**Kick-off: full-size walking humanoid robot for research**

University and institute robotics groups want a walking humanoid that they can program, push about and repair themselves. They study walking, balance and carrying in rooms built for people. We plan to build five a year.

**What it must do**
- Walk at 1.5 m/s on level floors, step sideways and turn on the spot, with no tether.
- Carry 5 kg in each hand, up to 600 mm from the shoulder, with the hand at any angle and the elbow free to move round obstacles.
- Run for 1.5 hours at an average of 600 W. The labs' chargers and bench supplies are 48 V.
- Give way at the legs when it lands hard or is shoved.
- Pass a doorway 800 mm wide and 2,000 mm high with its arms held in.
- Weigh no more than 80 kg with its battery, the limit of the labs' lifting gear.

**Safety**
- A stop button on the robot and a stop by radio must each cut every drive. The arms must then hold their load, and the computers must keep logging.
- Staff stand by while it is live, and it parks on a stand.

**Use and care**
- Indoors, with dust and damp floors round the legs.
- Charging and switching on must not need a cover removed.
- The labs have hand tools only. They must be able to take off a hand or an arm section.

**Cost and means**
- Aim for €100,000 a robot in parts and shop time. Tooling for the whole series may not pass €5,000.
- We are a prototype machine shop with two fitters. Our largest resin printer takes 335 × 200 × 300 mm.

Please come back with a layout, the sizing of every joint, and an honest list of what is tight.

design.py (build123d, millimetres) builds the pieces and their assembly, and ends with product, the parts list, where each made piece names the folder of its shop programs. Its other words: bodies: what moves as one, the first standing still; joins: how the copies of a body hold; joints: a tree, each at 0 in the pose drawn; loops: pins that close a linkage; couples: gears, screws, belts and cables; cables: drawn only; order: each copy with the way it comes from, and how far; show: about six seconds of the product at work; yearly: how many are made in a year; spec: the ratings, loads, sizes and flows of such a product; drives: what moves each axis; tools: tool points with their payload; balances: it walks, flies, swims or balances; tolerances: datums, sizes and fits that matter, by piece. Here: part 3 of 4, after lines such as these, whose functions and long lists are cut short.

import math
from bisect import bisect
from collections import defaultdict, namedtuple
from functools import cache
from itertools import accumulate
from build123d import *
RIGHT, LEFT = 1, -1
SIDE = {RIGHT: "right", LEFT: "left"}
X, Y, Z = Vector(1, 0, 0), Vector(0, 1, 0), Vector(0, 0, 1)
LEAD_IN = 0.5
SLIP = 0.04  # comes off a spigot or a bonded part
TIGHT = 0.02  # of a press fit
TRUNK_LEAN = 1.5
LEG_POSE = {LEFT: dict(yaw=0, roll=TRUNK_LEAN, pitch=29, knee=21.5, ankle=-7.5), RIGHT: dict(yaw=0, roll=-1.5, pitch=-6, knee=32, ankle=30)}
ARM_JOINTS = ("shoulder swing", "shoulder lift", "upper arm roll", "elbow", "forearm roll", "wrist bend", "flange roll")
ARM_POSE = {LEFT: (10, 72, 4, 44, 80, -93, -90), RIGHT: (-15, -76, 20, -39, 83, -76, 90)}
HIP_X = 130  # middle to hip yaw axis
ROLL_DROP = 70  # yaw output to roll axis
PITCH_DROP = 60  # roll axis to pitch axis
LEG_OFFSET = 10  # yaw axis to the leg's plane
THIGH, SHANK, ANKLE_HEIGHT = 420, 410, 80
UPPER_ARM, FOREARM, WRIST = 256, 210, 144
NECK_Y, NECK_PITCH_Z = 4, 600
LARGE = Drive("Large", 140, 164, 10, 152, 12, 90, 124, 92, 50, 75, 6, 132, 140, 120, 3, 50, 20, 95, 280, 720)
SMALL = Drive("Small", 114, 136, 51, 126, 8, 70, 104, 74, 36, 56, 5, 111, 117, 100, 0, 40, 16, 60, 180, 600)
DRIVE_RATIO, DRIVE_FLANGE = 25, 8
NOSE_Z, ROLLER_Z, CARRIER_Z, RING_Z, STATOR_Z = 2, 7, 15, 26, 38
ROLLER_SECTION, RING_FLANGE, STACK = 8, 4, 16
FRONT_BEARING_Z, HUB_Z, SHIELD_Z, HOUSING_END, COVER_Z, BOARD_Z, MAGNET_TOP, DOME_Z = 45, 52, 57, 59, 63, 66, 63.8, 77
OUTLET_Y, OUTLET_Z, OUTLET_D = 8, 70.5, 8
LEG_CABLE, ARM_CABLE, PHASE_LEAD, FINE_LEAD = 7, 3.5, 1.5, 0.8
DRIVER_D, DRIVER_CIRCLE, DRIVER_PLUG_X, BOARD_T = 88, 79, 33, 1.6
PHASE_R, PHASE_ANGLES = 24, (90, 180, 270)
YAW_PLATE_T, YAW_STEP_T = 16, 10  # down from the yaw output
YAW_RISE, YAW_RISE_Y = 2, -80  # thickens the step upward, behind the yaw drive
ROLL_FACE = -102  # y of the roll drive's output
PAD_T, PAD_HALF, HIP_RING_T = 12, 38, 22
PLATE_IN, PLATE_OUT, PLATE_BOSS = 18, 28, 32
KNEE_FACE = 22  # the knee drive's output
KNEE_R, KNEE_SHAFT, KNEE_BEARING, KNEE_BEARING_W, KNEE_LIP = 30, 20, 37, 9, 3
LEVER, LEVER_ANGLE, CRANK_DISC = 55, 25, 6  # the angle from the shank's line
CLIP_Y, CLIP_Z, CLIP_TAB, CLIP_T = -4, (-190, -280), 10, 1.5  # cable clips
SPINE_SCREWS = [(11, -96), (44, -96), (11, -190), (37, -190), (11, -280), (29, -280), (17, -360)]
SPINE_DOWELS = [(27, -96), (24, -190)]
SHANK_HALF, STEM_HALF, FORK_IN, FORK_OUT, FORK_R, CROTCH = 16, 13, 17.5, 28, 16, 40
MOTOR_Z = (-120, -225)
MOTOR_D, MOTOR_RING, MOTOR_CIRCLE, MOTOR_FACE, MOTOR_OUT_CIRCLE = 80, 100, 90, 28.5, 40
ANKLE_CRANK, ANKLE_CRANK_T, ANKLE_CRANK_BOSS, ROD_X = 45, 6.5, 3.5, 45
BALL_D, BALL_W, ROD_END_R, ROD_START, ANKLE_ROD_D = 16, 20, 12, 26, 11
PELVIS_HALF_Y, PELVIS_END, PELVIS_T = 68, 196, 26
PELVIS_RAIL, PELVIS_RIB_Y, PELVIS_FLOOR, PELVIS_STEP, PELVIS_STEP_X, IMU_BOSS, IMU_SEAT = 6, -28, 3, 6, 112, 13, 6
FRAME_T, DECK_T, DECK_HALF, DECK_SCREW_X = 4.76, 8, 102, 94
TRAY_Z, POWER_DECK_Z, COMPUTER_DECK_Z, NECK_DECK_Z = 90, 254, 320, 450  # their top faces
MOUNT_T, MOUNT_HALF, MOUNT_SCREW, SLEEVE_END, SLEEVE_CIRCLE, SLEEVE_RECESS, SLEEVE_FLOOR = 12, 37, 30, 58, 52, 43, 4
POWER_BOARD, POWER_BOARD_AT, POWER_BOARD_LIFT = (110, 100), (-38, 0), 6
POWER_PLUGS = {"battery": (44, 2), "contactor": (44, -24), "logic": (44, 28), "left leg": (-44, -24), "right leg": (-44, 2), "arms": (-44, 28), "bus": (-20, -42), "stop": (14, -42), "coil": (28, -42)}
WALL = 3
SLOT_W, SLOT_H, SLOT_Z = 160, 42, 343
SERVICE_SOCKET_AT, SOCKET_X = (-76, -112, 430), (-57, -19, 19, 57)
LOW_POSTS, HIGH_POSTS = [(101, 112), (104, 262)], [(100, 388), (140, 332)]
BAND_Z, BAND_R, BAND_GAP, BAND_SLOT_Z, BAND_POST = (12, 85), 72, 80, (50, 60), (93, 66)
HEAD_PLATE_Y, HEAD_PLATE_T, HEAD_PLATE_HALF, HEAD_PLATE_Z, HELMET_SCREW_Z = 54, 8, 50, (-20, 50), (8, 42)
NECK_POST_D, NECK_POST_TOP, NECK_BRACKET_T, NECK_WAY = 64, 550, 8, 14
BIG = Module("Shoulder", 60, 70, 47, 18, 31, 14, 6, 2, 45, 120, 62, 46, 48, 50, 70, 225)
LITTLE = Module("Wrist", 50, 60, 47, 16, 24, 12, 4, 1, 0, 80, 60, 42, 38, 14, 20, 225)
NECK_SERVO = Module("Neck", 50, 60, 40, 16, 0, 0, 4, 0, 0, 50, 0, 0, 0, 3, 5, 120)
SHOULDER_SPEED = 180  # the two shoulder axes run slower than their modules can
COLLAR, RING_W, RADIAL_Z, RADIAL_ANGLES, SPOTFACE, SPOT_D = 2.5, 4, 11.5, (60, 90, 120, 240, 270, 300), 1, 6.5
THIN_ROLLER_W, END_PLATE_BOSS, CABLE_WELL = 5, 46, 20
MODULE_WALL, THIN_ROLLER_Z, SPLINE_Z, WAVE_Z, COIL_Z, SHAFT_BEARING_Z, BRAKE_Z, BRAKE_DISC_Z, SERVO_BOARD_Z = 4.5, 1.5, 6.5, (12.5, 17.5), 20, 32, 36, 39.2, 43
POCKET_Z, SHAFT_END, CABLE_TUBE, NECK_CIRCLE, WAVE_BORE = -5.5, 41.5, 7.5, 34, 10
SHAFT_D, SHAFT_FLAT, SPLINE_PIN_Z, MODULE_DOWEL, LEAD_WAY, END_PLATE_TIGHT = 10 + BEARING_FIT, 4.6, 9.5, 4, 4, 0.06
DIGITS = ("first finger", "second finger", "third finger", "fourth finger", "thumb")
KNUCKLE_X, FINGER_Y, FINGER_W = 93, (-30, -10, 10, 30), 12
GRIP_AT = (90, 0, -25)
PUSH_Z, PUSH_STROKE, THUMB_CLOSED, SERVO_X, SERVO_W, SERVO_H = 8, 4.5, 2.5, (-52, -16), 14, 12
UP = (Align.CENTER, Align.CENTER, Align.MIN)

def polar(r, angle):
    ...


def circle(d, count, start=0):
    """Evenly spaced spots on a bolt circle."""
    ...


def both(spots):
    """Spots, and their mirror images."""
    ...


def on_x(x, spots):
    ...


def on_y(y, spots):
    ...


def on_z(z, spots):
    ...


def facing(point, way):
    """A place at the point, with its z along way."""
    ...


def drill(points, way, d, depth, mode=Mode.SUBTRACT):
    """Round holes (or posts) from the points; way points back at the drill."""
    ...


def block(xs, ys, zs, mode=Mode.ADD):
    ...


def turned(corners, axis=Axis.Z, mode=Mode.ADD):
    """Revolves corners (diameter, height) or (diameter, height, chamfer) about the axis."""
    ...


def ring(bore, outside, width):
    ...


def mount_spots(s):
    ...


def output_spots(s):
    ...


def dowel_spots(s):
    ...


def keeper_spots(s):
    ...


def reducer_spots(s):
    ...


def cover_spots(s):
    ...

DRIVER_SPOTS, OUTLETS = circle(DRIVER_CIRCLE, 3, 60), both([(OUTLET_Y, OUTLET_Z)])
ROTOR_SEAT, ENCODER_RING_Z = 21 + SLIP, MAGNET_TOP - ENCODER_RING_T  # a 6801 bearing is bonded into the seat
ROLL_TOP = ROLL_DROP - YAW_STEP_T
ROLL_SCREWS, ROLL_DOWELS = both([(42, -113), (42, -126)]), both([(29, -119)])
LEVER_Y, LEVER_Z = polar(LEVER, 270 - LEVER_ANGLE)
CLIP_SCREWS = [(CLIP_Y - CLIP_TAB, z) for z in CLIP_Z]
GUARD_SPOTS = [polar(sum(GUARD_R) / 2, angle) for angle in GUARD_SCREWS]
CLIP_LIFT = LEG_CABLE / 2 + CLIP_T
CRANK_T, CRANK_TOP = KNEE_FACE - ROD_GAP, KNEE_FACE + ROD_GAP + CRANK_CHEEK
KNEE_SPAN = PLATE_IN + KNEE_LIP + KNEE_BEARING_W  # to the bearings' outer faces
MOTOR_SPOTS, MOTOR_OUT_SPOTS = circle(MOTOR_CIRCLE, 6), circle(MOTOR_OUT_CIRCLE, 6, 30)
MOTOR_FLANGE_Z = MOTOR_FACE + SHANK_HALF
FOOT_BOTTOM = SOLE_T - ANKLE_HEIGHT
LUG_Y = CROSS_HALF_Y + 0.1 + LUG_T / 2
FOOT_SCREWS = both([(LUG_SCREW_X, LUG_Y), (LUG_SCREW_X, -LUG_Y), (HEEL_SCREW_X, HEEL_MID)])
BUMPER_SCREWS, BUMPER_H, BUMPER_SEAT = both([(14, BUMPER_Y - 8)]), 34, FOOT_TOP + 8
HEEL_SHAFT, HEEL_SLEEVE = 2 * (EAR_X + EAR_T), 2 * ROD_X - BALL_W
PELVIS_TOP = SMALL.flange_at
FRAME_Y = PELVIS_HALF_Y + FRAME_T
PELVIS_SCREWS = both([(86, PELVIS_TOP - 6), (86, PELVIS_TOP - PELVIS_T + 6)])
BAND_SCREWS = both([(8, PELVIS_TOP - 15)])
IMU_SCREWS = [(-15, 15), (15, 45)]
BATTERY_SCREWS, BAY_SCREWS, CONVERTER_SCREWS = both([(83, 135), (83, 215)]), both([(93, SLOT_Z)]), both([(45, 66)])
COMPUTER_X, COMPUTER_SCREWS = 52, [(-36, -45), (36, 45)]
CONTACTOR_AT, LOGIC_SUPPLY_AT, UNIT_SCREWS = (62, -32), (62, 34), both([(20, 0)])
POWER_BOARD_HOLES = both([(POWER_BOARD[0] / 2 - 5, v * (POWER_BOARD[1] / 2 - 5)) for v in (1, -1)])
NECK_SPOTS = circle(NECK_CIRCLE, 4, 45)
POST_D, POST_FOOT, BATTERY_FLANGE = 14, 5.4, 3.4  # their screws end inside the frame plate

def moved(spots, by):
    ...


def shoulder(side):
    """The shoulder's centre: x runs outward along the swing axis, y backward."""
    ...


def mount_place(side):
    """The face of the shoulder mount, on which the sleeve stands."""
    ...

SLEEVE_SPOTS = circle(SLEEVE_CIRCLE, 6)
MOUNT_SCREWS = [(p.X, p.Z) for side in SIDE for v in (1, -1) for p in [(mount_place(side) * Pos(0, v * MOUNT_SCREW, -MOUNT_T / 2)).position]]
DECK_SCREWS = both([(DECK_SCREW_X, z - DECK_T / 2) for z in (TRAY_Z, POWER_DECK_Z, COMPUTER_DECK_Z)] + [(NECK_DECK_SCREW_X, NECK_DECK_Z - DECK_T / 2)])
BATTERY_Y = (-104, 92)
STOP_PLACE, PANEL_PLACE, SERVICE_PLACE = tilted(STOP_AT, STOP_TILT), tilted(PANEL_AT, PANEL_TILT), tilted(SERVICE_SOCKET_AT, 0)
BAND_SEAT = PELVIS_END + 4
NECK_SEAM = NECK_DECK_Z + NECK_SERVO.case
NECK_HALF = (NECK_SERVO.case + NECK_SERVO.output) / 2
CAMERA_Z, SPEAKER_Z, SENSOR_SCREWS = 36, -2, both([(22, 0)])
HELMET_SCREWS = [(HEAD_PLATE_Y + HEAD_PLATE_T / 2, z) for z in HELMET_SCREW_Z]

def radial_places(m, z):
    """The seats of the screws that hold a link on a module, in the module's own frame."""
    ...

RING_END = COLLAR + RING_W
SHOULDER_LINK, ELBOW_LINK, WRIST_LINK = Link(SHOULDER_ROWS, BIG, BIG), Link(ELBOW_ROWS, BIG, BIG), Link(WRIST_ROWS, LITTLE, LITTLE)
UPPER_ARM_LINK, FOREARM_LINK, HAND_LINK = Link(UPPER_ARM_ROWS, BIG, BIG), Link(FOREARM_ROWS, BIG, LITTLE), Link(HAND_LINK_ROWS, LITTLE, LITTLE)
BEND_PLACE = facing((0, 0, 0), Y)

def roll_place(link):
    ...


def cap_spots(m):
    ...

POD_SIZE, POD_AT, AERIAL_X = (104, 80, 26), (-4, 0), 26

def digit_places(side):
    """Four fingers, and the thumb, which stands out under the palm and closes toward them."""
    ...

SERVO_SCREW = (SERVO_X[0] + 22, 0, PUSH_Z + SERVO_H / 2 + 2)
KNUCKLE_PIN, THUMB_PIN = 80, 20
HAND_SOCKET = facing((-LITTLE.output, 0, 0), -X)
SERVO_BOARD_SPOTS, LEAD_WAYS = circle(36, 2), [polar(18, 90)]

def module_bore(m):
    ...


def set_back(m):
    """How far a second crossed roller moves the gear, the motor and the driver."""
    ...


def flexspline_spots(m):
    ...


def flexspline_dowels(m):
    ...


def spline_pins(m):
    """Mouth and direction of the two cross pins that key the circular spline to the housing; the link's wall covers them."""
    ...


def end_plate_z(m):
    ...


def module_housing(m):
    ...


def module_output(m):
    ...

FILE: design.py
def module_end_plate(m):
    """Holds the rotor's bearing, the brake and the driver; its boss reaches into the rotor."""
    outside, web, face = module_bore(m) + 1 + END_PLATE_TIGHT, BRAKE_Z - 1.5, end_plate_z(m)
    step = [(31.6, web), (31.6, face)] if face > web else []
    rim = min(SERVO_BOARD_Z, m.case - set_back(m) - LEAD_IN)  # it stays inside the case, whose end seats in the link
    boss = [(END_PLATE_BOSS, rim), (END_PLATE_BOSS, SERVO_BOARD_Z, 0.3)] if rim < SERVO_BOARD_Z else []
    with BuildPart() as part:
        turned([(15 + SLIP, SHAFT_BEARING_Z, 0.3), (19, SHAFT_BEARING_Z), (19, web), *step, (outside, face, LEAD_IN), (outside, rim, 0.3), *boss, (28 + SLIP, SERVO_BOARD_Z, 0.3), (28 + SLIP, BRAKE_Z), (15 + SLIP, BRAKE_Z)])
        drill(on_z(SERVO_BOARD_Z, SERVO_BOARD_SPOTS), Z, 3, SERVO_BOARD_Z - face)
        drill(on_z(SERVO_BOARD_Z, LEAD_WAYS), Z, LEAD_WAY, SERVO_BOARD_Z - face)
    return part.part


def shaft_blank():
    """The module's shaft before its flats are milled."""
    shoulder_z = SHAFT_BEARING_Z - 1.5
    with BuildPart() as part:
        turned([(8, WAVE_Z[0]), (WAVE_BORE - SLIP, WAVE_Z[0], 0.2), (WAVE_BORE - SLIP, WAVE_Z[1]), (14 - SLIP, WAVE_Z[1]), (14 - SLIP, shoulder_z, 0.3), (12, shoulder_z), (12, SHAFT_BEARING_Z), (SHAFT_D, SHAFT_BEARING_Z), (SHAFT_D, SHAFT_END, 0.2), (8, SHAFT_END)])
    return part.part


def make_module_shaft():
    """Its flats drive the wave generator, which is bonded on, and the brake disc, which is pressed on."""
    with BuildPart() as part:
        add(shaft_blank())
        for zs in (WAVE_Z, (BRAKE_DISC_Z, SHAFT_END)):
            block((SHAFT_FLAT, SHAFT_D), (-5, 5), zs, Mode.SUBTRACT)
    return part.part


def keyed_ring(bore, outside, width):
    """A bought ring whose bore has a flat."""
    with BuildPart() as part:
        add(ring(bore, outside, width))
        block((SHAFT_FLAT, SHAFT_D / 2), (-3, 3), (0, width))
    return part.part


CABLE_TUBE_LENGTH = SERVO_BOARD_Z - 0.3 - POCKET_Z


def make_cable_tube():
    """Turns with the output, and takes the cable and the output's angle through the rotor."""
    return ring(CABLE_TUBE - 1, CABLE_TUBE, CABLE_TUBE_LENGTH)


def circular_spline(m):
    """The slim, pinned ring of a gear set made to order; a stock set has a wider, bolted ring"""
    b = module_bore(m)
    with BuildPart() as part:
        turned([(b - 4, SPLINE_Z), (b + TIGHT, SPLINE_Z, 0.3), (b + TIGHT, WAVE_Z[1]), (b - 6.8, WAVE_Z[1]), (b - 6.8, WAVE_Z[0]), (b - 4, WAVE_Z[0])])
        for point, way in spline_pins(m):
            drill([point], way, MODULE_DOWEL + TIGHT, MODULE_WALL + 3)
    return part.part


def flexspline(m):
    d, boss = module_bore(m) - 7, SPLINE_Z + 4.5
    with BuildPart() as part:
        turned([(8, SPLINE_Z), (d, SPLINE_Z), (d, WAVE_Z[1]), (d - 1.4, WAVE_Z[1]), (d - 1.4, SPLINE_Z + 1), (d - 7, SPLINE_Z + 1), (d - 7, boss), (8, boss)])
        drill(on_z(boss, flexspline_spots(m)), Z, 3, boss - SPLINE_Z)
        drill(on_z(boss, flexspline_dowels(m)), Z, MODULE_DOWEL + TIGHT, boss - SPLINE_Z)
    return part.part


def module_stator(m):
    d, bore, front, back = module_bore(m) - SLIP, m.rotor + 0.8, COIL_Z, COIL_Z + m.stack
    with BuildPart() as part:
        turned([(bore, front), (bore + 2, front), (bore + 2, front - 2, 0.8), (d - 3, front - 2, 0.8), (d - 3, front), (d, front), (d, back), (d - 3, back), (d - 3, back + 2, 0.8), (bore + 2, back + 2, 0.8), (bore + 2, back), (bore, back)])
    return part.part


def module_rotor(m):
    with BuildPart() as part:
        turned([(14, COIL_Z), (m.rotor, COIL_Z), (m.rotor, COIL_Z + m.stack), (20, COIL_Z + m.stack), (20, SHAFT_BEARING_Z - 1.5), (14, SHAFT_BEARING_Z - 1.5)])
    return part.part


def make_arm_driver():
    with BuildPart() as part:
        add(ring(7, 41, BOARD_T))
        with Locations((0, 11, BOARD_T), (0, -11, BOARD_T)):
            Box(14, 8, 3, align=UP)
        drill(on_z(BOARD_T, SERVO_BOARD_SPOTS), Z, 3.2, BOARD_T)
    return part.part


def make_shoulder_housing():
    return module_housing(BIG)


def make_wrist_housing():
    return module_housing(LITTLE)


def make_shoulder_output():
    return module_output(BIG)


def make_wrist_output():
    return module_output(LITTLE)


def make_shoulder_end_plate():
    return module_end_plate(BIG)


def make_wrist_end_plate():
    return module_end_plate(LITTLE)


def make_shoulder_ring():
    """Trims the gap between link and module; it is no seal."""
    return ring(BIG.d, BIG.tube + 0.6, RING_W)


def make_wrist_ring():
    return ring(LITTLE.d, LITTLE.tube + 0.6, RING_W)


# ---------------------------------------------------------------- Where each copy sits, what it belongs to, and when it goes in

PLACES, BODIES = defaultdict(list), defaultdict(list, trunk=[])
JOINS, JOINTS, COUPLES, LOOPS, DRIVES, TOOLS, ORDER = [], [], [], [], [], [], []
FRAMES, OWNERS = {}, {}

LEFT_LEG = ANKLE_HEIGHT + THIGH * math.cos(math.radians(LEG_POSE[LEFT]["pitch"])) + SHANK * math.cos(math.radians(LEG_POSE[LEFT]["ankle"])) + PITCH_DROP
TRUNK = FRAMES["trunk"] = Pos(-HIP_X, 0, LEFT_LEG) * Rot(0, -TRUNK_LEAN, 0) * Pos(HIP_X, 0, ROLL_DROP)


def at(place, point=(0, 0, 0)):
    return [round(v, 4) for v in (place * Pos(point)).position]


def along(place, way):
    return [round(v, 6) for v in (place * Pos(way)).position - place.position]


def new(piece, owner, place):
    PLACES[piece].append(place)
    BODIES[owner].append(f"{piece}-{len(PLACES[piece])}")
    return BODIES[owner][-1]


def put(steps, copies, place=None, way=Z, travel=40):
    """A step of the order: the copies come from way, as seen from place."""
    steps.append({"put": copies} if place is None else {"put": copies, "from": along(place, way), "travel": travel})


def fit(steps, piece, owner, place, way=Z, travel=40, on=None, by=None):
    """Places one copy and puts it in; by is its join with the copy on."""
    copy = new(piece, owner, place)
    put(steps, [copy], place if steps else None, way, travel)
    if by:
        JOINS.append([copy, on, by])
    return copy


def fit_group(steps, name, group, place, way=Z, travel=60):
    steps.append({"group": name, "steps": group})
    put(steps, ["@" + name], place if len(steps) > 1 else None, way, travel)


def screws(steps, size, owner, place, points, way):
    """Screws whose heads bear at the points and look along way."""
    piece = size if " " in size else "Screw " + size
    put(steps, [new(piece, owner, place * facing(p, way)) for p in points], place, way, int(size.rpartition("x")[2]) + 2)

def radial_screws(steps, m, owner, module, z):
    for seat in radial_places(m, z):
        screws(steps, "Button screw M3x8", owner, module * seat, [(0, 0, 0)], Z)


def hinge(name, on, moves, place, axis, limits=None, pose=0):
    FRAMES.setdefault(moves, place)
    JOINTS.append({"name": name, "type": "hinge", "on": on, "moves": moves, "at": at(place), "axis": along(place, axis)} | ({"range": [v - pose for v in limits]} if limits else {}))


def drive(joint, by, rated, peak, speed, **more):
    DRIVES.append({"joint": joint, "by": by, "rated": rated, "peak": peak, "speed": speed, **more})


def bearing(steps, name, outer_on, inner_on, place, way=Z, travel=30, outer_by="press"):
    """A bought bearing, as its two rings; outer_on and inner_on are body and copy. A ring with no copy is clamped between shoulders."""
    rings = [new(f"{name} {which} ring", on[0], place) for which, on in (("outer", outer_on), ("inner", inner_on))]
    put(steps, rings, place, way, travel)
    JOINS.extend([ring_copy, on[1], by] for ring_copy, on, by in zip(rings, (outer_on, inner_on), (outer_by, "press")) if on[1])
    return rings


def leg_drive(s, joint, fixed, moving, case, out, sense, driven=None):
    """Builds one hip or knee drive aside, and gives its steps. sense: +1 if the joint's axis runs along the drive's z."""
    n, rotor, steps = s.name, joint + " rotor", []
    FRAMES[joint + " drive"], OWNERS[joint + " drive"] = case, fixed
    shell = fit(steps, f"{n} housing", fixed, case)
    bearing(steps, f"{n} crossed roller", (fixed, None), (moving, None), case * Pos(0, 0, ROLLER_Z), Z, 60)
    reducer = [new(f"{n} reducer case", fixed, case), new(f"{n} reducer carrier", moving, out)]
    put(steps, reducer, case, Z, 60)
    screws(steps, "M4x12", fixed, case, on_z(RING_Z + RING_FLANGE, reducer_spots(s)), Z)
    fit(steps, f"{n} lip seal", fixed, case * Pos(0, 0, NOSE_Z + 0.5), -Z, 10, shell, "press")
    flange = fit(steps, f"{n} output flange", moving, out, -Z, 25)
    dowels = [new("Dowel 6x24", moving, out * Pos(*spot, -4)) for spot in dowel_spots(s)]
    put(steps, dowels, out, -Z, 30)
    JOINS.extend([dowel, flange, "press"] for dowel in dowels)
    screws(steps, "M4x16", moving, out, on_z(5, keeper_spots(s)), -Z)
    coil = fit(steps, f"{n} stator", fixed, case, Z, 30, shell, "glue")
    hub = fit(spinner := [], f"{n} rotor hub", rotor, case)
    sun = fit(spinner, f"{n} reducer sun", rotor, case, -Z, 30, hub, "press")
    fit(spinner, "Rotor shim", rotor, case * Pos(0, 0, FRONT_BEARING_Z + 5), -Z, 25)
    bearing(spinner, "Rotor bearing", (fixed, reducer[0]), (rotor, sun), case * Pos(0, 0, FRONT_BEARING_Z), -Z, 25, "glue")
    back, _ = bearing(spinner, "Rotor bearing", (fixed, None), (rotor, hub), case * Pos(0, 0, SHIELD_Z), Z, 10)
    magnets = fit(spinner, f"{n} rotor", rotor, case * Pos(0, 0, STATOR_Z), -Z, 25, hub, "glue")
    fit_group(steps, rotor, spinner, case, Z, 35)
    fit(steps, f"{n} end shield", fixed, case, Z, 15, back, "glue")
    fit(steps, "Encoder ring", rotor, case * Pos(0, 0, ENCODER_RING_Z), Z, 10, hub, "glue")
    spindle = fit(steps, "Encoder spindle", moving, out * Pos(0, 0, CARRIER_Z + 1), Z, 55, reducer[1], "glue")
    fit(steps, "Encoder magnet", moving, out * Pos(0, 0, MAGNET_TOP - 2), Z, 10, spindle, "glue")
    fit(steps, "Driver board", fixed, case * Pos(0, 0, BOARD_Z), Z, 10)
    screws(steps, "Button screw M3x8", fixed, case, on_z(BOARD_Z + BOARD_T, DRIVER_SPOTS), Z)
    fit(steps, f"{n} O-ring", fixed, case * Pos(0, 0, COVER_Z + 0.6), Z, 15)
    cover = fit(steps, f"{n} cover", fixed, case, Z, 20)
    for point in on_x(s.dome / 2 - 0.1, OUTLETS):
        fit(steps, "Drive grommet", fixed, case * facing(point, X), Z, 10, cover, "snap")
    fit(steps, f"{n} cover plug", fixed, case * Pos(0, 0, DOME_Z + s.crown), Z, 10, cover, "snap")
    screws(steps, "M3x12", fixed, case, on_z(BOARD_Z, cover_spots(s)), Z)
    hinge(rotor, fixed, rotor, case * Pos(0, 0, FRONT_BEARING_Z + 2.5), Z * sense)
    COUPLES.append({"follows": rotor, "drive": joint, "ratio": DRIVE_RATIO, "between": [sun, reducer[1]], "unit": True})
    drive(driven or joint, [coil, magnets], s.rated, s.peak, s.speed)
    return steps


def lay_hip(side, steps):
    """Yaw, roll and pitch drives with their brackets; gives the thigh's place."""
    n, pose = SIDE[side], LEG_POSE[side]
    yawed, rolled, thigh = f"{n} hip yaw link", f"{n} hip roll link", f"{n} thigh"
    base = TRUNK * Pos(side * HIP_X, 0, 0)
    yaw = base * Rot(0, 0, pose["yaw"])
    hinge(f"{n} hip yaw", "trunk", yawed, yaw, Z, (-40, 40), pose["yaw"])
    case = base * Rot(0, 0, 90 + side * 90)
    fit_group(steps, f"{n} yaw drive", leg_drive(SMALL, f"{n} hip yaw", "trunk", yawed, case, yaw, 1), base, Z, 70)
    screws(steps, "M5x20", "trunk", case, on_z(HOUSING_END, mount_spots(SMALL)), Z)

    barrel = yaw * Pos(0, 0, -ROLL_DROP)
    shell = fit(bracket := [], "Roll housing", yawed, barrel)
    for spot in ROLL_DOWELS:
        fit(bracket, "Dowel 6x12", yawed, barrel * Pos(*spot, ROLL_TOP - 6), Z, 20, shell, "press")
    fit(bracket, "Yaw plate", yawed, yaw, Z, 20)
    screws(bracket, "M6x20", yawed, yaw, on_z(YAW_RISE, ROLL_SCREWS), Z)
    fit_group(steps, f"{n} yaw bracket", bracket, yaw, -Z, 20)
    screws(steps, "M5x40", yawed, yaw, on_z(-YAW_PLATE_T, output_spots(SMALL)), -Z)

    roll = barrel * Rot(0, -side * pose["roll"], 0)
    hinge(f"{n} hip roll", yawed, rolled, roll * Pos(0, ROLL_FACE, 0), Y * -side, (-10, 30), pose["roll"])
    face = facing((0, ROLL_FACE, 0), -Y)
    case = barrel * face * Rot(0, 0, 90 + side * 90)
    fit_group(steps, f"{n} roll drive", leg_drive(SMALL, f"{n} hip roll", yawed, rolled, case, roll * face, side), case, Z, 70)
    screws(steps, "M5x20", yawed, case, on_z(HOUSING_END, mount_spots(SMALL)), Z)
    fit(steps, f"{n.title()} hip bracket", rolled, roll, Y, 10)
    screws(steps, "M5x35", rolled, roll, on_y(ROLL_FACE + PAD_T, output_spots(SMALL)), Y)

    centre = roll * Pos(side * LEG_OFFSET, 0, -PITCH_DROP)
    pitch = FRAMES[thigh] = centre * Rot(pose["pitch"], 0, 0)
    face = facing((-side * PLATE_OUT, 0, 0), X * -side)
    hinge(f"{n} hip pitch", rolled, thigh, pitch * Pos(-side * PLATE_OUT, 0, 0), X, (-30, 100), pose["pitch"])
    case = centre * Rot(150, 0, 0) * face
    fit_group(steps, f"{n} pitch drive", leg_drive(LARGE, f"{n} hip pitch", rolled, thigh, case, pitch * face, -side), case, -Z, 140)
    screws(steps, "M5x20", rolled, case, on_z(LARGE.flange_at, mount_spots(LARGE)), -Z)
    return pitch


def lay_thigh(side, steps, place):
    n, bend = SIDE[side], LEG_POSE[side]["knee"]
    thigh, crank, rod, out = f"{n} thigh", f"{n} knee crank", f"{n} knee rod", X * side
    inner = fit(guarded := [], f"{n.title()} inner thigh plate", thigh, place)
    fit(guarded, "Crank guard", thigh, place, out, 10)
    screws(guarded, "M4x16", thigh, place, on_x(side * (4.5 - PLATE_OUT), GUARD_SPOTS), -out)
    fit_group(steps, f"{n} inner thigh", guarded, place, out, 20)
    screws(steps, "M6x35", thigh, place, on_x(-side * PLATE_IN, output_spots(LARGE)), out)
    spine = fit(pinned := [], "Thigh spine", thigh, place)
    for spot in SPINE_DOWELS:
        fit(pinned, "Dowel 6x50", thigh, place * facing((-25, *spot), X), Z, 60, spine, "press")
    fit_group(steps, f"{n} spine", pinned, place, out, 20)

    outer = fit(half := [], f"{n.title()} outer thigh plate", thigh, place)
    face = facing((side * KNEE_FACE, 0, 0), out)
    case, turn = place * Rot(-90, 0, 0) * face, place * Rot(-90 - LEVER_ANGLE - bend, 0, 0) * face
    hinge(crank, thigh, crank, turn, Z * -side)
    fit_group(half, f"{n} knee drive", leg_drive(LARGE, crank, thigh, crank, case, turn, -1 * side, f"{n} knee"), case, Z, 30)
    screws(half, "M5x20", thigh, case, on_z(LARGE.flange_at + DRIVE_FLANGE, mount_spots(LARGE)), Z)
    arm = fit(forked := [], "Knee crank" if side == RIGHT else "Left knee crank", crank, turn)
    link = place * Rot(-bend, 0, 0) * Pos(0, LEVER_Y, LEVER_Z) * Rot(bend, 0, 0)
    hinge(rod, crank, rod, link, X)
    bar = fit(eyes := [], "Knee rod", rod, link)
    for z in (0, -THIGH):
        fit(eyes, "Rod needle bearing", rod, link * facing((-6, 0, z), X), Z, 25, bar, "press")
    fit_group(forked, rod, eyes, place, -Z, 40)
    fit(forked, "Knee pin", crank, link * facing((side * (KNEE_FACE - CRANK_TOP), 0, 0), -out), Z, 35, arm, "press")
    fit_group(half, crank, forked, turn, -Z, 20)
    screws(half, "M6x30", crank, turn, on_z(-CRANK_DISC, output_spots(LARGE)), -Z)
    fit_group(steps, f"{n} outer thigh", half, place, out, 70)
    screws(steps, "M5x55", thigh, place, on_x(side * PLATE_OUT, SPINE_SCREWS), out)
    for z in CLIP_Z:
        fit(steps, "Cable clip", thigh, place * Location(Plane((side * PLATE_OUT, CLIP_Y, z), x_dir=Z * -side, z_dir=out)), Z, 10)
    screws(steps, "M4x10", thigh, place, on_x(side * (PLATE_OUT + CLIP_T), CLIP_SCREWS), out)
    return inner, outer


def lay_foot(side, place):
    """Builds the foot aside, with the ankle's cross in it."""
    n, steps = SIDE[side], []
    foot, cross = f"{n} foot", f"{n} ankle cross"
    plate = fit(steps, "Foot", foot, place)
    for y in (LUG_Y, -LUG_Y):
        lug = fit(steps, "Ankle lug", foot, place * Pos(0, y, 0), Z, 20)
        fit(steps, "Ankle needle bearing", foot, place * facing((0, y - 5, 0), Y), Z if y > 0 else -Z, 15, lug, "press")
    fit(steps, "Heel bracket", foot, place, Z, 20)
    screws(steps, "M5x20", foot, place, on_z(FOOT_BOTTOM + 6, FOOT_SCREWS), -Z)
    fit(steps, "Heel bumper", foot, place, Z, 20)
    screws(steps, "M4x16", foot, place, on_z(BUMPER_SEAT, BUMPER_SCREWS), Z)
    fit(steps, "Sole", foot, place * Pos(0, 0, -ANKLE_HEIGHT), -Z, 10, plate, "glue")
    middle = fit(steps, "Ankle cross", cross, place, Z, 40)
    fit(steps, "Ankle pin 12x68", cross, place * facing((0, -34, 0), Y), Z, 75, middle, "press")
    return steps, middle


def lay_shank(side, place):
    """Builds shank, ankle and foot aside."""
    n, tip, steps = SIDE[side], LEG_POSE[side]["ankle"], []
    shank, cross, foot = f"{n} shank", f"{n} ankle cross", f"{n} foot"
    bone = fit(steps, "Shank", shank, place)
    ankle = place * Pos(0, 0, -SHANK) * Rot(tip, 0, 0)
    hinge(f"{n} ankle pitch", shank, cross, ankle, X, (-35, 45), tip)
    hinge(f"{n} ankle roll", cross, foot, ankle, Y, (-20, 20))
    for s in (1, -1):
        fit(steps, "Ankle needle bearing", shank, place * facing((s * (FORK_OUT - 10), 0, -SHANK), X * s), Z, 15, bone, "press")
    foot_steps, middle = lay_foot(side, ankle)
    fit_group(steps, foot, foot_steps, ankle, -Z, 50)
    for s in (1, -1):
        fit(steps, "Ankle pin 12x20", cross, ankle * facing((s * (FORK_OUT - 20), 0, 0), X * s), Z, 25, middle, "press")
    motors = []
    for z, s, which in ((MOTOR_Z[0], -side, "long"), (MOTOR_Z[1], side, "short")):
        crank, rod, face = f"{n} {which} ankle crank", f"{n} {which} ankle rod", facing((s * MOTOR_FACE, 0, 0), X * -s)
        case, turn = place * Pos(0, 0, z) * face, place * Pos(0, 0, z) * Rot(180 + tip, 0, 0) * face
        hinge(crank, shank, crank, turn, Z * -s)
        motors.append([new("Ankle actuator case", shank, case), new("Ankle actuator output", crank, turn)])
        put(steps, motors[-1], case, Z, 60)
        screws(steps, "M4x12", shank, case, on_z(MOTOR_FLANGE_Z + 4, MOTOR_SPOTS), Z)
        fit(steps, "Ankle crank", crank, turn, -Z, 10)
        screws(steps, "Button screw M5x16", crank, turn, on_z(-ANKLE_CRANK_T, MOTOR_OUT_SPOTS), -Z)
        motors[-1] = (motors[-1], crank, rod, s, z, which)
    for pair, crank, rod, s, z, which in motors:
        length = SHANK + z
        top = FRAMES[rod] = place * Pos(s * ROD_X, *Vector(0, -ANKLE_CRANK, 0).rotate(Axis.X, tip).to_tuple()[1:]) * Pos(0, 0, z)
        fit(link := [], f"{which.title()} ankle rod", rod, top * Pos(0, 0, ROD_START - length))
        for end, owner in ((top, crank), (top * Pos(0, 0, -length) * Rot(180, 0, 0), foot)):
            put(eye := [], [new("Rod end", rod, end), new("Rod end ball", owner, end)])
            fit(eye, "Jam nut", rod, end * Pos(0, 0, -ROD_START), -Z, 25)
            fit_group(link, f"{owner} {which} eye", eye, end, Z, 20)
        fit_group(steps, rod, link, ankle, Z - Y, 40)
        screws(steps, "Button screw M8x30", crank, top, [(s * BALL_W / 2, 0, 0)], X * s)
        JOINTS.append({"name": rod, "type": "ball", "on": crank, "moves": rod, "at": at(top), "axis": along(top, Z), "range": {"tilt": [-22, 22], "lean": [-90, 90], "turn": [-22, 22]}})
        LOOPS.append({"type": "ball", "between": [rod, foot], "at": at(top, (0, 0, -length)), "axis": along(top, X)})
    # Both actuators work each axis: each axis names one of them, with the torque of the two
    drive(f"{n} ankle pitch", motors[0][0], 36, 110, 540, **{"with": f"{n} ankle roll"})
    drive(f"{n} ankle roll", motors[1][0], 36, 110, 540, **{"with": f"{n} ankle pitch"})
    heel = ankle * facing((0, -ANKLE_CRANK, 0), X)
    fit(steps, "Heel sleeve", foot, heel * Pos(0, 0, -HEEL_SLEEVE / 2), -X, 30)
    fit(steps, "Heel shaft", foot, heel * Pos(0, 0, -HEEL_SHAFT / 2), Z, HEEL_SHAFT + 5)
    for s in (1, -1):
        screws(steps, "Button screw M5x10", foot, heel, [(0, 0, s * HEEL_SHAFT / 2)], Z * s)
    return steps, bone


def lay_leg(side, steps):
    """The controller ends each range; padded end stops are left off"""
    n, bend = SIDE[side], LEG_POSE[side]["knee"]
    thigh, shank = f"{n} thigh", f"{n} shank"
    upper = lay_hip(side, steps)
    plates = lay_thigh(side, steps, upper)
    knee = upper * Pos(0, 0, -THIGH) * Rot(-bend, 0, 0)
    hinge(f"{n} knee", thigh, shank, knee, -X, (0, 140), bend)
    shank_steps, bone = lay_shank(side, knee)
    fit_group(steps, shank, shank_steps, knee, Y, 90)
    for s, plate in zip((-side, side), plates):
        fit(steps, "Knee spacer", shank, knee * facing((s * SHANK_HALF, 0, 0), X * s), Z, 20)
        bearing(steps, "Knee bearing", (thigh, plate), (shank, None), knee * facing((s * (PLATE_IN + KNEE_LIP), 0, 0), X * s), Z, 15)
    fit(steps, "Knee shaft", shank, knee * facing((0, 0, 0), X * side), Z, 70)
    for s in (1, -1):
        cap = knee * facing((s * KNEE_SPAN, 0, 0), X * s)
        fit(steps, "Knee cap", shank, cap, Z, 10)
        screws(steps, "Button screw M8x20", shank, cap, [(0, 0, 6)], Z)
    fit(steps, "Knee pin", shank, knee * facing((side * SHANK_HALF, LEVER_Y, LEVER_Z), X * side), Z, 35, bone, "press")
    LOOPS.append({"between": [f"{n} knee rod", shank], "at": at(knee, (0, LEVER_Y, LEVER_Z)), "axis": along(knee, X)})


def neck_actuator(steps, joint, fixed, moving, place, limit):
    pair = [new("Neck actuator case", fixed, place), new("Neck actuator output", moving, place)]
    put(steps, pair, place, -Z, 50)
    hinge(joint, fixed, moving, place, -Z, (-limit, limit))
    drive(joint, pair, NECK_SERVO.rated, NECK_SERVO.peak, NECK_SERVO.speed)


def module(outer_steps, m, joint, fixed, moving, case, out, limit, pose):
    """Builds one joint module of an arm aside and slides it into its link; its hinge runs against its z."""
    n, rotor, steps = m.name, joint + " rotor", []
    works, turning = case * Pos(0, 0, set_back(m)), out * Pos(0, 0, set_back(m))
    FRAMES[joint + " drive"], OWNERS[joint + " drive"] = case, fixed
    FRAMES[joint + " works"], OWNERS[joint + " works"] = works, fixed
    shell = fit(steps, f"{n} housing", fixed, case)
    for k in range(m.rollers):
        bearing(steps, f"{n} crossed roller", (fixed, None), (moving, None), case * Pos(0, 0, THIN_ROLLER_Z + k * THIN_ROLLER_W), Z, 50)
    gear = [new(f"{n} circular spline", fixed, works), new(f"{n} flexspline", moving, turning), new(f"{n} wave generator", rotor, works * Pos(0, 0, WAVE_Z[0]))]
    put(steps, gear, case, Z, 45)
    for point, way in spline_pins(m):
        fit(steps, "Dowel 4x6", fixed, works * facing(point, way) * Pos(0, 0, -6.3), Z, 10, shell, "press")
    flange = fit(steps, f"{n} output", moving, out, -Z, 15)
    dowels = [new("Dowel 4x10", moving, turning * Pos(*spot, SPLINE_Z - 5.7)) for spot in flexspline_dowels(m)]
    put(steps, dowels, out, -Z, 30 + set_back(m))
    JOINS.extend([dowel, flange, "press"] for dowel in dowels)
    screws(steps, "M3x16", moving, turning, on_z(POCKET_Z, flexspline_spots(m)), -Z)
    coil = fit(steps, f"{n} stator", fixed, works, Z, 35, shell, "glue")
    shaft = fit(spinner := [], "Module shaft", rotor, works, on=gear[2], by="glue")
    magnets = fit(spinner, f"{n} rotor", rotor, works, Z, 25, shaft, "glue")
    race, _ = bearing(spinner, "Module bearing", (fixed, None), (rotor, shaft), works * Pos(0, 0, SHAFT_BEARING_Z), Z, 20)
    plate = fit(spinner, f"{n} end plate", fixed, works, Z, 20, race, "glue")
    fit(spinner, "Lead bush", fixed, works * Pos(*LEAD_WAYS[0], end_plate_z(BIG)), Z, 15, plate, "glue")
    brake = [new("Brake body", fixed, works * Pos(0, 0, BRAKE_Z)), new("Brake disc", rotor, works * Pos(0, 0, BRAKE_DISC_Z))]
    put(spinner, brake, case, Z, 15)
    fit_group(steps, rotor, spinner, case, Z, 40)
    fit(steps, "Motor encoder disc", rotor, works * Pos(0, 0, SHAFT_END - 1), Z, 10, shaft, "glue")
    tube = fit(steps, "Cable tube", moving, turning * Pos(0, 0, POCKET_Z), -Z, 60 + set_back(m), flange, "glue")
    fit(steps, "Output encoder disc", moving, turning * Pos(0, 0, SHAFT_END + 0.2), Z, 10, tube, "glue")
    fit(steps, "Arm driver", fixed, works * Pos(0, 0, SERVO_BOARD_Z), Z, 10)
    screws(steps, "Button screw M3x8", fixed, works, on_z(SERVO_BOARD_Z + BOARD_T, SERVO_BOARD_SPOTS), Z)
    JOINS.extend([[gear[0], shell, "press"], [plate, shell, "press"], [brake[0], plate, "glue"], [brake[1], shaft, "press"]])
    fit_group(outer_steps, joint + " module", steps, case, -Z, m.case + 10)
    hinge(joint, fixed, moving, case * Pos(0, 0, THIN_ROLLER_Z + m.rollers * THIN_ROLLER_W / 2), -Z, (-limit, limit), pose)
    hinge(rotor, fixed, rotor, works * Pos(0, 0, SHAFT_BEARING_Z + 2), -Z)
    COUPLES.append({"follows": rotor, "drive": joint, "ratio": -m.ratio, "between": [gear[2], gear[1]], "unit": True})
    drive(joint, [coil, magnets], m.rated, m.peak, SHOULDER_SPEED if "shoulder" in joint else m.speed, brake=True)


def joint_ring(steps, m, owner, place, z, way):
    fit(steps, f"{m.name} ring", owner, place * Pos(0, 0, z), way, 30)


def lay_hand(side, place):
    n, steps, tone = SIDE[side], [], "Pale" if side == RIGHT else "Dark"
    hand = f"{n} hand"
    palm = fit(steps, f"{n.title()} palm", hand, place)
    for digit, spot in zip(DIGITS, digit_places(side)):
        name, knuckle = f"{n} {digit}", place * spot
        pair = [new("Finger actuator case", hand, knuckle), new("Finger actuator rod", name + " rod", knuckle)]
        put(steps, pair, knuckle, X, 70)
        screws(steps, "Button screw M3x5", hand, knuckle, [SERVO_SCREW], Z)
        steps.append({"put": [new(f"{tone} finger", name, knuckle)], "path": [along(knuckle, Z * -8), along(knuckle, X * 40)]})
        JOINTS.append({"name": name + " push", "type": "slide", "on": hand, "moves": name + " rod", "at": at(knuckle, (SERVO_X[1], 0, PUSH_Z)), "axis": along(knuckle, X), "range": [-PUSH_STROKE, THUMB_CLOSED if digit == "thumb" else PUSH_STROKE]})
        hinge(name, hand, name, knuckle, Y)
        LOOPS.append({"type": "slot", "between": [name, name + " rod"], "at": at(knuckle, (0, 0, PUSH_Z)), "axis": along(knuckle, Y), "along": along(knuckle, Z)})
        drive(name + " push", pair, 50, 100, 15)
    fit(steps, "Dowel 3x80", hand, place * facing((KNUCKLE_X, -KNUCKLE_PIN / 2, 0), Y), Z, 90, palm, "glue")
    fit(steps, "Dowel 3x20", hand, knuckle * facing((0, side * THUMB_PIN / 2, 0), Y * -side), Z, 25, palm, "glue")
    TOOLS.append({"on": palm, "at": at(place, GRIP_AT), "payload_kg": 5})
    return steps


def lay_arm(side):
    """Builds the arm aside, from its shoulder link to its hand."""
    n, pose, steps = SIDE[side], ARM_POSE[side], []
    place, owner = shoulder(side), f"{n} shoulder"
    place = TRUNK * place * Rot(pose[0], 0, 0)
    stages = (("Shoulder link", SHOULDER_LINK, "Upper arm", UPPER_ARM_LINK, "shoulder lift", 130, "upper arm roll", 178, UPPER_ARM, "elbow link"),
              ("Elbow link", ELBOW_LINK, "Forearm", FOREARM_LINK, "elbow", 135, "forearm roll", 178, FOREARM, "wrist link"),
              ("Wrist link", WRIST_LINK, "Hand link", HAND_LINK, "wrist bend", 128, "flange roll", 360, WRIST, "hand"))
    for k, (near_name, near, far_name, far, bend_joint, bend_limit, roll_joint, roll_limit, length, following) in enumerate(stages):
        m, bend, roll, moving, following = near.bend, pose[2 * k + 1], pose[2 * k + 2], f"{n} {far_name.lower()}", f"{n} {following}"
        FRAMES[owner] = place
        fit(steps, near_name, owner, place, X, 25)
        if k:
            radial_screws(steps, near.roll, owner, place * roll_place(near), -RADIAL_Z)
        bent = FRAMES[moving] = place * Rot(0, bend, 0)
        joint_ring(steps, m, owner, place * BEND_PLACE, COLLAR, -Z)
        module(steps, m, f"{n} {bend_joint}", owner, moving, place * BEND_PLACE, bent * BEND_PLACE, bend_limit, -bend)
        radial_screws(steps, m, owner, place * BEND_PLACE, RADIAL_Z)
        end = place * BEND_PLACE * Pos(0, 0, m.barrel)
        if k == 0 and side == RIGHT:
            pod = fit(radio := [], "Radio pod", owner, end)
            FRAMES["radio"], OWNERS["radio"] = end, owner
            fit(radio, "Radio stop receiver", owner, end * Pos(-4, 0, 5), -Z, 20, pod, "glue")
            fit(radio, "Aerial", owner, end * facing((AERIAL_X, POD_SIZE[1] / 2, POD_SIZE[2] / 2), Y), Z, 10, pod, "glue")
            fit_group(steps, "radio", radio, end, Z, 25)
        else:
            fit(steps, ("Shoulder cap", "Elbow cap", "Wrist cap")[k], owner, end, Z, 25)
        screws(steps, "Button screw M3x8", owner, end, on_z(3, cap_spots(m)), Z)
        limb = fit(steps, far_name, moving, bent, -Y, 25)
        radial_screws(steps, m, moving, bent * BEND_PLACE, -RADIAL_Z)
        fit(steps, "Dark plug" if k == 2 else "White plug", moving, bent * facing((0, -m.hub + 0.25, 0), -Y), Z, 10, limb, "snap")
        seam, m = bent * roll_place(far), far.roll
        joint_ring(steps, m, moving, seam, COLLAR, -Z)
        place, owner = bent * Pos(length, 0, 0) * Rot(roll, 0, 0), following
        FRAMES[owner] = place
        module(steps, m, f"{n} {roll_joint}", moving, owner, seam, bent * Rot(roll, 0, 0) * roll_place(far), roll_limit, roll)
        radial_screws(steps, m, moving, seam, RADIAL_Z)
        joint_ring(steps, m, owner, seam, -RING_END, -Z)
    fit_group(steps, owner, lay_hand(side, place), place, X, 20)
    radial_screws(steps, LITTLE, owner, place * HAND_SOCKET, -RADIAL_Z)
    return steps


def panel_part(steps, piece, nut, place):
    fit(steps, piece, "trunk", place, Z, 35)
    fit(steps, nut, "trunk", place * Pos(0, 0, -WALL - 4), -Z, 26)


def lay_frame(steps):
    """The two frame plates with the decks, the shoulder mounts and all that they carry."""
    fit(steps, "Frame plate", "trunk", TRUNK * Pos(0, PELVIS_HALF_Y, 0), Y, 20)
    screws(steps, "M5x16", "trunk", TRUNK, on_y(FRAME_Y, PELVIS_SCREWS), Y)
    fit(steps, "Battery tray", "trunk", TRUNK * Pos(0, 0, TRAY_Z), -Y, 150)

    shelf = TRUNK * Pos(0, 0, POWER_DECK_Z)
    fit(group := [], "Power deck", "trunk", shelf)
    posts = moved(POWER_BOARD_HOLES, POWER_BOARD_AT)
    put(group, [new("Board spacer", "trunk", shelf * Pos(spot)) for spot in posts], shelf, Z, 10)
    fit(group, "Power board", "trunk", shelf * Pos(*POWER_BOARD_AT, POWER_BOARD_LIFT), Z, 10)
    screws(group, "M3x12", "trunk", shelf, on_z(POWER_BOARD_LIFT + BOARD_T, posts), Z)
    for piece, spot in (("Contactor", CONTACTOR_AT), ("Logic supply", LOGIC_SUPPLY_AT)):
        fit(group, piece, "trunk", shelf * Pos(spot), Z, 10)
        screws(group, "M4x16", "trunk", shelf, on_z(-DECK_T, moved(UNIT_SCREWS, spot)), -Z)
    fit_group(steps, "power deck", group, TRUNK, -Y, 150)

    shelf = TRUNK * Pos(0, 0, COMPUTER_DECK_Z)
    fit(group := [], "Computer deck", "trunk", shelf)
    for side, piece in ((LEFT, "Motion computer"), (RIGHT, "Vision computer")):
        fit(group, piece, "trunk", shelf * Pos(side * COMPUTER_X, 0, 0), Z, 10)
        screws(group, "M4x16", "trunk", shelf, on_z(-DECK_T, moved(COMPUTER_SCREWS, (side * COMPUTER_X, 0))), -Z)
    fit_group(steps, "computer deck", group, TRUNK, -Y, 150)

    fit(group := [], "Neck deck", "trunk", TRUNK * Pos(0, 0, NECK_DECK_Z))
    seam = TRUNK * facing((0, NECK_Y, NECK_SEAM), -Z)
    neck_actuator(group, "neck yaw", "trunk", "neck", seam, 90)
    screws(group, "M3x16", "trunk", seam, on_z(NECK_SERVO.case + DECK_T, NECK_SPOTS), Z)
    fit_group(steps, "neck deck", group, TRUNK, -Y, 150)

    for side, n in SIDE.items():
        fit(group := [], "Shoulder mount", "trunk", TRUNK * mount_place(side))
        seam, swing = TRUNK * shoulder(side) * roll_place(SHOULDER_LINK), ARM_POSE[side][0]
        fit(group, "Shoulder sleeve", "trunk", seam, -Z, 10)
        screws(group, "M5x20", "trunk", seam, on_z(SLEEVE_END + MOUNT_T, SLEEVE_SPOTS), Z)
        out = TRUNK * shoulder(side) * Rot(swing, 0, 0) * roll_place(SHOULDER_LINK)
        module(group, BIG, f"{n} shoulder swing", "trunk", f"{n} shoulder", seam, out, 178, swing)
        radial_screws(group, BIG, "trunk", seam, RADIAL_Z)
        joint_ring(group, BIG, f"{n} shoulder", seam, -RING_END, -Z)
        fit_group(steps, f"{n} shoulder mount", group, TRUNK, -Y, 150)

    fit(group := [], "Frame plate", "trunk", TRUNK * Pos(0, -FRAME_Y, 0))
    fit(group, "Arm supply", "trunk", TRUNK * facing((0, -FRAME_Y, 48), -Y), Z, 10)
    screws(group, "M4x12", "trunk", TRUNK, on_y(-PELVIS_HALF_Y, CONVERTER_SCREWS), Y)
    fit_group(steps, "back plate", group, TRUNK, -Y, 20)
    screws(steps, "M5x16", "trunk", TRUNK, on_y(-FRAME_Y, PELVIS_SCREWS), -Y)
    for s in (1, -1):
        screws(steps, "M4x12", "trunk", TRUNK, on_y(s * FRAME_Y, DECK_SCREWS), Y * s)
        screws(steps, "M5x16", "trunk", TRUNK, on_y(s * FRAME_Y, MOUNT_SCREWS), Y * s)

    recess = TRUNK * facing((0, -FRAME_Y, SLOT_Z), -Y)
    fit(group := [], "Connector bay", "trunk", recess)
    for x in SOCKET_X:
        panel_part(group, "Panel socket", "Socket nut", recess * Pos(x, 0, 14 + WALL))
    fit_group(steps, "connector bay", group, TRUNK, -Y, 20)
    screws(steps, "M4x10", "trunk", TRUNK, on_y(-FRAME_Y - POST_FOOT, BAY_SCREWS), -Y)
    pack = fit(steps, "Battery", "trunk", TRUNK, -Y, 200)
    screws(steps, "M4x8", "trunk", TRUNK, on_y(-FRAME_Y - BATTERY_FLANGE, BATTERY_SCREWS), -Y)
    fit(steps, "Battery monitor", "trunk", TRUNK * facing((18, BATTERY_Y[0], 146), -Y), Z, 20, pack, "glue")


def lay_waist(steps):
    for side, n in SIDE.items():
        fit(steps, f"{n.title()} waist band", "trunk", TRUNK, X * side, 210)
        screws(steps, "Button screw M3x10", "trunk", TRUNK, on_x(side * BAND_SEAT, BAND_SCREWS), X * side)
    for s in (1, -1):
        screws(steps, "M4x10", "trunk", TRUNK, on_y(s * (FRAME_Y + POST_FOOT), both([BAND_POST])), Y * s)


def lay_covers(steps):
    fit(steps, "Lower back", "trunk", TRUNK, -Y, 130)
    fit(steps, "Belly", "trunk", TRUNK, Y, 130)
    for piece, wing, way in (("Upper back", "back wing", -Y), ("Chest", "chest wing", Y)):
        cover = fit(group := [], piece, "trunk", TRUNK)
        for side, n in SIDE.items():
            fit(group, f"{n.title()} {wing}", "trunk", TRUNK, X * side, 20, cover, "glue")
        if way == -Y:
            panel_part(group, "Stop button", "Stop button nut", TRUNK * STOP_PLACE)
            fit(group, "Status display", "trunk", TRUNK * PANEL_PLACE, Z, 10, cover, "glue")
            panel_part(group, "Panel socket", "Socket nut", TRUNK * SERVICE_PLACE)
        fit_group(steps, piece.lower(), group, TRUNK, way, 130)
    for s in (1, -1):
        screws(steps, "M4x10", "trunk", TRUNK, on_y(s * (FRAME_Y + POST_FOOT), both(LOW_POSTS + HIGH_POSTS)), Y * s)

def lay_neck(steps):
    seam, pitch = TRUNK * Pos(0, NECK_Y, NECK_SEAM), TRUNK * Pos(0, NECK_Y, NECK_PITCH_Z)
    FRAMES["neck"] = FRAMES["head"] = pitch
    fit(steps, "Neck post", "neck", seam, Z, 25)
    radial_screws(steps, NECK_SERVO, "neck", seam * facing((0, 0, 0), -Z), -RADIAL_Z)
    bracket = fit(steps, "Neck bracket", "neck", pitch, Z, 10)
    fit(steps, "Neck grommet", "neck", TRUNK * Pos(0, NECK_Y, NECK_POST_TOP + NECK_BRACKET_T), Z, 15, bracket, "snap")
    screws(steps, "M3x16", "neck", TRUNK, on_z(NECK_POST_TOP + NECK_BRACKET_T, moved(NECK_SPOTS, (0, NECK_Y))), Z)
    case = pitch * facing((NECK_HALF - NECK_SERVO.output, 0, 0), -X)
    neck_actuator(steps, "neck pitch", "neck", "head", case, 30)
    screws(steps, "M3x16", "neck", case, on_z(NECK_SERVO.case + NECK_BRACKET_T, NECK_SPOTS), Z)
    fit(group := [], "Head bracket", "head", pitch)
    for piece, z in (("Depth camera", CAMERA_Z), ("Speech unit", SPEAKER_Z)):
        fit(group, piece, "head", pitch * facing((0, HEAD_PLATE_Y + HEAD_PLATE_T, z), Y), Z, 10)
        screws(group, "M3x12", "head", pitch, on_y(HEAD_PLATE_Y, [(x - 14, z) for x, _ in SENSOR_SCREWS]), -Y)
    fit_group(steps, "head bracket", group, pitch, X, 20)
    screws(steps, "M3x16", "head", case, on_z(-NECK_SERVO.output - NECK_BRACKET_T, NECK_SPOTS), -Z)
    helmet = fit(steps, "Helmet", "head", pitch, Y, 180)
    for side in SIDE:
        screws(steps, "M4x12", "head", pitch, on_x(side * (HEAD_PLATE_HALF + POST_FOOT), HELMET_SCREWS), X * side)
    fit(steps, "Visor", "head", pitch, Y, 60, helmet, "glue")


fit(ORDER, "Pelvis", "trunk", TRUNK)
fit(ORDER, "Inertial sensor", "trunk", TRUNK * Pos(0, 30, PELVIS_TOP), Z, 10)
screws(ORDER, "M3x12", "trunk", TRUNK, on_z(PELVIS_TOP - IMU_SEAT, IMU_SCREWS), -Z)
for limb_side in SIDE:
    lay_leg(limb_side, ORDER)
lay_frame(ORDER)
lay_waist(ORDER)
lay_neck(ORDER)
for limb_side in SIDE:
    swung = TRUNK * shoulder(limb_side) * Rot(ARM_POSE[limb_side][0], 0, 0)
    fit_group(ORDER, f"{SIDE[limb_side]} arm", lay_arm(limb_side), swung, X, 25)
    radial_screws(ORDER, BIG, f"{SIDE[limb_side]} shoulder", swung * roll_place(SHOULDER_LINK), -RADIAL_Z)
lay_covers(ORDER)


# ---------------------------------------------------------------- Cables
# A cable of several cores is drawn as its sheath, and ends at its plug

def via(frame, *points):
    """Points of a cable's way in one frame: x, y, z, and the heading where it matters."""
    place = FRAMES[frame]
    return [(OWNERS.get(frame, frame), at(place, p[:3]), along(place, p[3]) if len(p) > 3 else None) for p in points]


def sided(side, frame, *points):
    return via(frame, *((side * x, y, z, *(Vector(side * w.X, w.Y, w.Z) for w in way)) for x, y, z, *way in points))


def back(way):
    return [(owner, point, heading and [-v for v in heading]) for owner, point, heading in way[::-1]]


def cable(d, way, finish="black rubber"):
    points = [Vector(point) for _, point, _ in way]
    runs = [(b - a).normalized() for a, b in zip(points, points[1:])]
    headings = [(a + b).normalized() for a, b in zip(runs[:1] + runs, runs + runs[-1:])]
    CABLES.append({"d": d, "finish": finish, "through": [[owner, point, heading or [round(v, 4) for v in usual]] for (owner, point, heading), usual in zip(way, headings)]})


def outlet(joint, s, k):
    """Out of a hip or knee drive, from one of the two plugs on its board."""
    return via(joint + " drive", (DRIVER_PLUG_X, k * OUTLET_Y, OUTLET_Z, X), (s.dome / 2 + 2, k * OUTLET_Y, OUTLET_Z, X))


def plug(name, pin=0):
    """Up from a plug of the power board, or from one of its two pins."""
    x, y = moved([POWER_PLUGS[name]], POWER_BOARD_AT)[0]
    return via("trunk", (x, y + 3.6 * pin, POWER_DECK_Z + POWER_BOARD_LIFT + 8, Z))


def socket(x):
    return via("trunk", (x, -FRAME_Y - 41, SLOT_Z, -Y))


def wire_drive(joint, s):
    """The motor's three leads: along the end shield, and up through it to the board."""
    winding = STATOR_Z + STACK + 2
    for angle in PHASE_ANGLES:
        inward = -Vector(*polar(1, angle))
        cable(PHASE_LEAD, via(joint + " drive", (*polar(s.rotor / 2 + 2, angle), winding, inward), (*polar(PHASE_R + 6, angle), winding, inward), (*polar(PHASE_R, angle), BOARD_Z, Z)), "red rubber")


def wire_module(joint, m):
    """The motor's three leads and the brake's two, up to the driver."""
    for spot in moved(circle(1.6, 3), LEAD_WAYS[0]):
        cable(1.3, via(joint + " works", (*spot, COIL_Z + m.stack + 2), (*spot, SERVO_BOARD_Z)), "red rubber")
    for spot in (polar(13.5, 266), polar(13.5, 274)):
        cable(FINE_LEAD, via(joint + " works", (*spot, BRAKE_Z + 3), (*spot, SERVO_BOARD_Z)))


def wire_leg(side):
    n = SIDE[side]
    yaw, roll, pitch, knee, thigh, shank = (f"{n} {name}" for name in ("hip yaw", "hip roll", "hip pitch", "knee crank", "thigh", "shank"))
    for joint, s in ((yaw, SMALL), (roll, SMALL), (pitch, LARGE), (knee, LARGE)):
        wire_drive(joint, s)
    over = via("trunk", (-56, 6, 300), (20, 10, 306), (88, 6, 300)) if side == RIGHT else via("trunk", (-104, -20, 294))
    cable(LEG_CABLE, plug(f"{n} leg") + over + sided(side, "trunk", (122, 4, 262), (108, 26, 200), (86, 38, 140), (84, 41, 96), (62, 46, 68), (42, 26, 68)) + back(outlet(yaw, SMALL, -side)))
    cable(LEG_CABLE, outlet(yaw, SMALL, side) + sided(side, "trunk", (42, -24, 64), (33, -45, 38), (20, -56, -5), (14, -82, -45)) + sided(side, f"{n} hip yaw link", (-98, -92, -70)) + back(outlet(pitch, LARGE, side)))
    cable(LEG_CABLE, outlet(pitch, LARGE, -side) + sided(side, f"{n} hip yaw link", (-108, -106, -80), (-104, -156, -63)) + back(outlet(roll, SMALL, -side)))
    cable(LEG_CABLE, outlet(roll, SMALL, side) + sided(side, f"{n} hip yaw link", (-78, -172, -104), (-62, -162, -160)) + sided(side, thigh, (-18, -142, -100), (16, -124, -142), (66, -80, -140), (90, -24, -108)) + back(outlet(knee, LARGE, -side)))
    cable(LEG_CABLE, outlet(knee, LARGE, side) + sided(side, thigh, (78, 10, -116), *((PLATE_OUT + CLIP_LIFT, CLIP_Y, z + end, -Z) for z in CLIP_Z for end in (6, -6)), (52, -42, -390)) + sided(side, shank, (72, -20, -44), (58, 10, -84), (27, 18, MOTOR_Z[0] + 22, -X)))
    cable(6, sided(side, shank, (27, 18, MOTOR_Z[0] - 22, X), (44, 42, -156), (0, 66, -172), (-44, 42, -189), (-27, 18, MOTOR_Z[1] + 22, X)))


def hollow_shaft(joint, offset=(0, 0)):
    """From a module's driver out through its cable tube."""
    return via(joint + " works", (*offset, SERVO_BOARD_Z + 1, -Z)) + via(joint + " drive", (*offset, POCKET_Z - 2, -Z))


def wire_arm(side):
    n, plug_z = SIDE[side], SERVO_BOARD_Z + BOARD_T + 3
    cable(ARM_CABLE, sided(side, "trunk", (72, -88, 81), (80, -88, 104), (90, -86, 150), (103, -70, 184), (114, -50, 230), (114, -12, 315), (106, 0, 358)) + via(f"{n} shoulder swing drive", (0, 0, SLEEVE_END + MOUNT_T - 2, -Z), (0, 8, plug_z + set_back(BIG))))
    for k, joint in enumerate(ARM_JOINTS):
        wire_module(f"{n} {joint}", BIG if k < 4 else LITTLE)
    before = "shoulder swing"
    for near, far, bend, roll, link in (("shoulder", "upper arm", "shoulder lift", "upper arm roll", SHOULDER_LINK), ("elbow link", "forearm", "elbow", "forearm roll", ELBOW_LINK), ("wrist link", "hand link", "wrist bend", "flange roll", WRIST_LINK)):
        r, rise = link.bend.d / 2, set_back(link.bend)
        over = [(-r + 3, 51, 4), (-r + 14, 54.5, 8)] if rise else [(-r + 8, 49.5, 4)]
        cable(ARM_CABLE, hollow_shaft(f"{n} {before}", (0, -1.4)) + via(f"{n} {near}", (link.rows[1][0], 2, 0), (-r - 17, 24, 0), (-r - 6, 43, 0), *over, (0, plug_z + rise + 1.5, 12)))
        cable(ARM_CABLE, hollow_shaft(f"{n} {bend}") + via(f"{n} {far}", (16, -25, 0, X), (52, -22, 0)) + via(f"{n} {roll} works", (0, 8, plug_z, -Z)))
        before = roll
    for k, knuckle in enumerate(digit_places(side)):
        for core in (-1, 0, 1):  # supply, signal and return
            end = at(knuckle, (SERVO_X[0], 0, PUSH_Z + core))
            palm = [(22, end[1] / 8, 3 + core), (35, end[1] / 3, end[2] - 1), (37, end[1] * 0.8, end[2])] if k < 4 else [(4, side * 2 + core, -4)]
            cable(FINE_LEAD, hollow_shaft(f"{n} flange roll", polar(1.8 + 0.9 * core, 72 * k)) + via(f"{n} hand", *palm, end))


def wire_head():
    for (x, y), source, end in zip(circle(5, 3), (via("trunk", (40, 10, 382, Z)), via("trunk", (40, -6, 382, Z)), via("trunk", (0, NECK_Y - 4, NECK_DECK_Z + 4, Z))), (CAMERA_Z - 12.5, SPEAKER_Z + 15, None)):
        neck = (via("trunk", (x, NECK_Y + y, NECK_DECK_Z - 12, Z)) if end else []) + via("neck", (x, y, NECK_POST_TOP + NECK_BRACKET_T - NECK_PITCH_Z, Z), (2 * x, -15, -31), (3 * x, -38, -16))
        head = via("head", (-14 + 3 * x, -36, 18), (-14 + 3 * x, 0, 38), (-14 + x, 42, 21), (-14 + x, HEAD_PLATE_Y + HEAD_PLATE_T, 18, Y), (-14 + x, 76, end)) if end else via("neck", (-14, -25, 0, Y))
        cable(3, source + neck + head)
    cable(3, via("trunk", (-72, -96, 81), (-80, -95, 104), (-92, -92, 160), (-102, -70, 198), (-112, -56, 250), (-106, -58, 380), (-60, -52, 420), (-8, -44, 446), (0, NECK_Y - 25, 468, Y)))
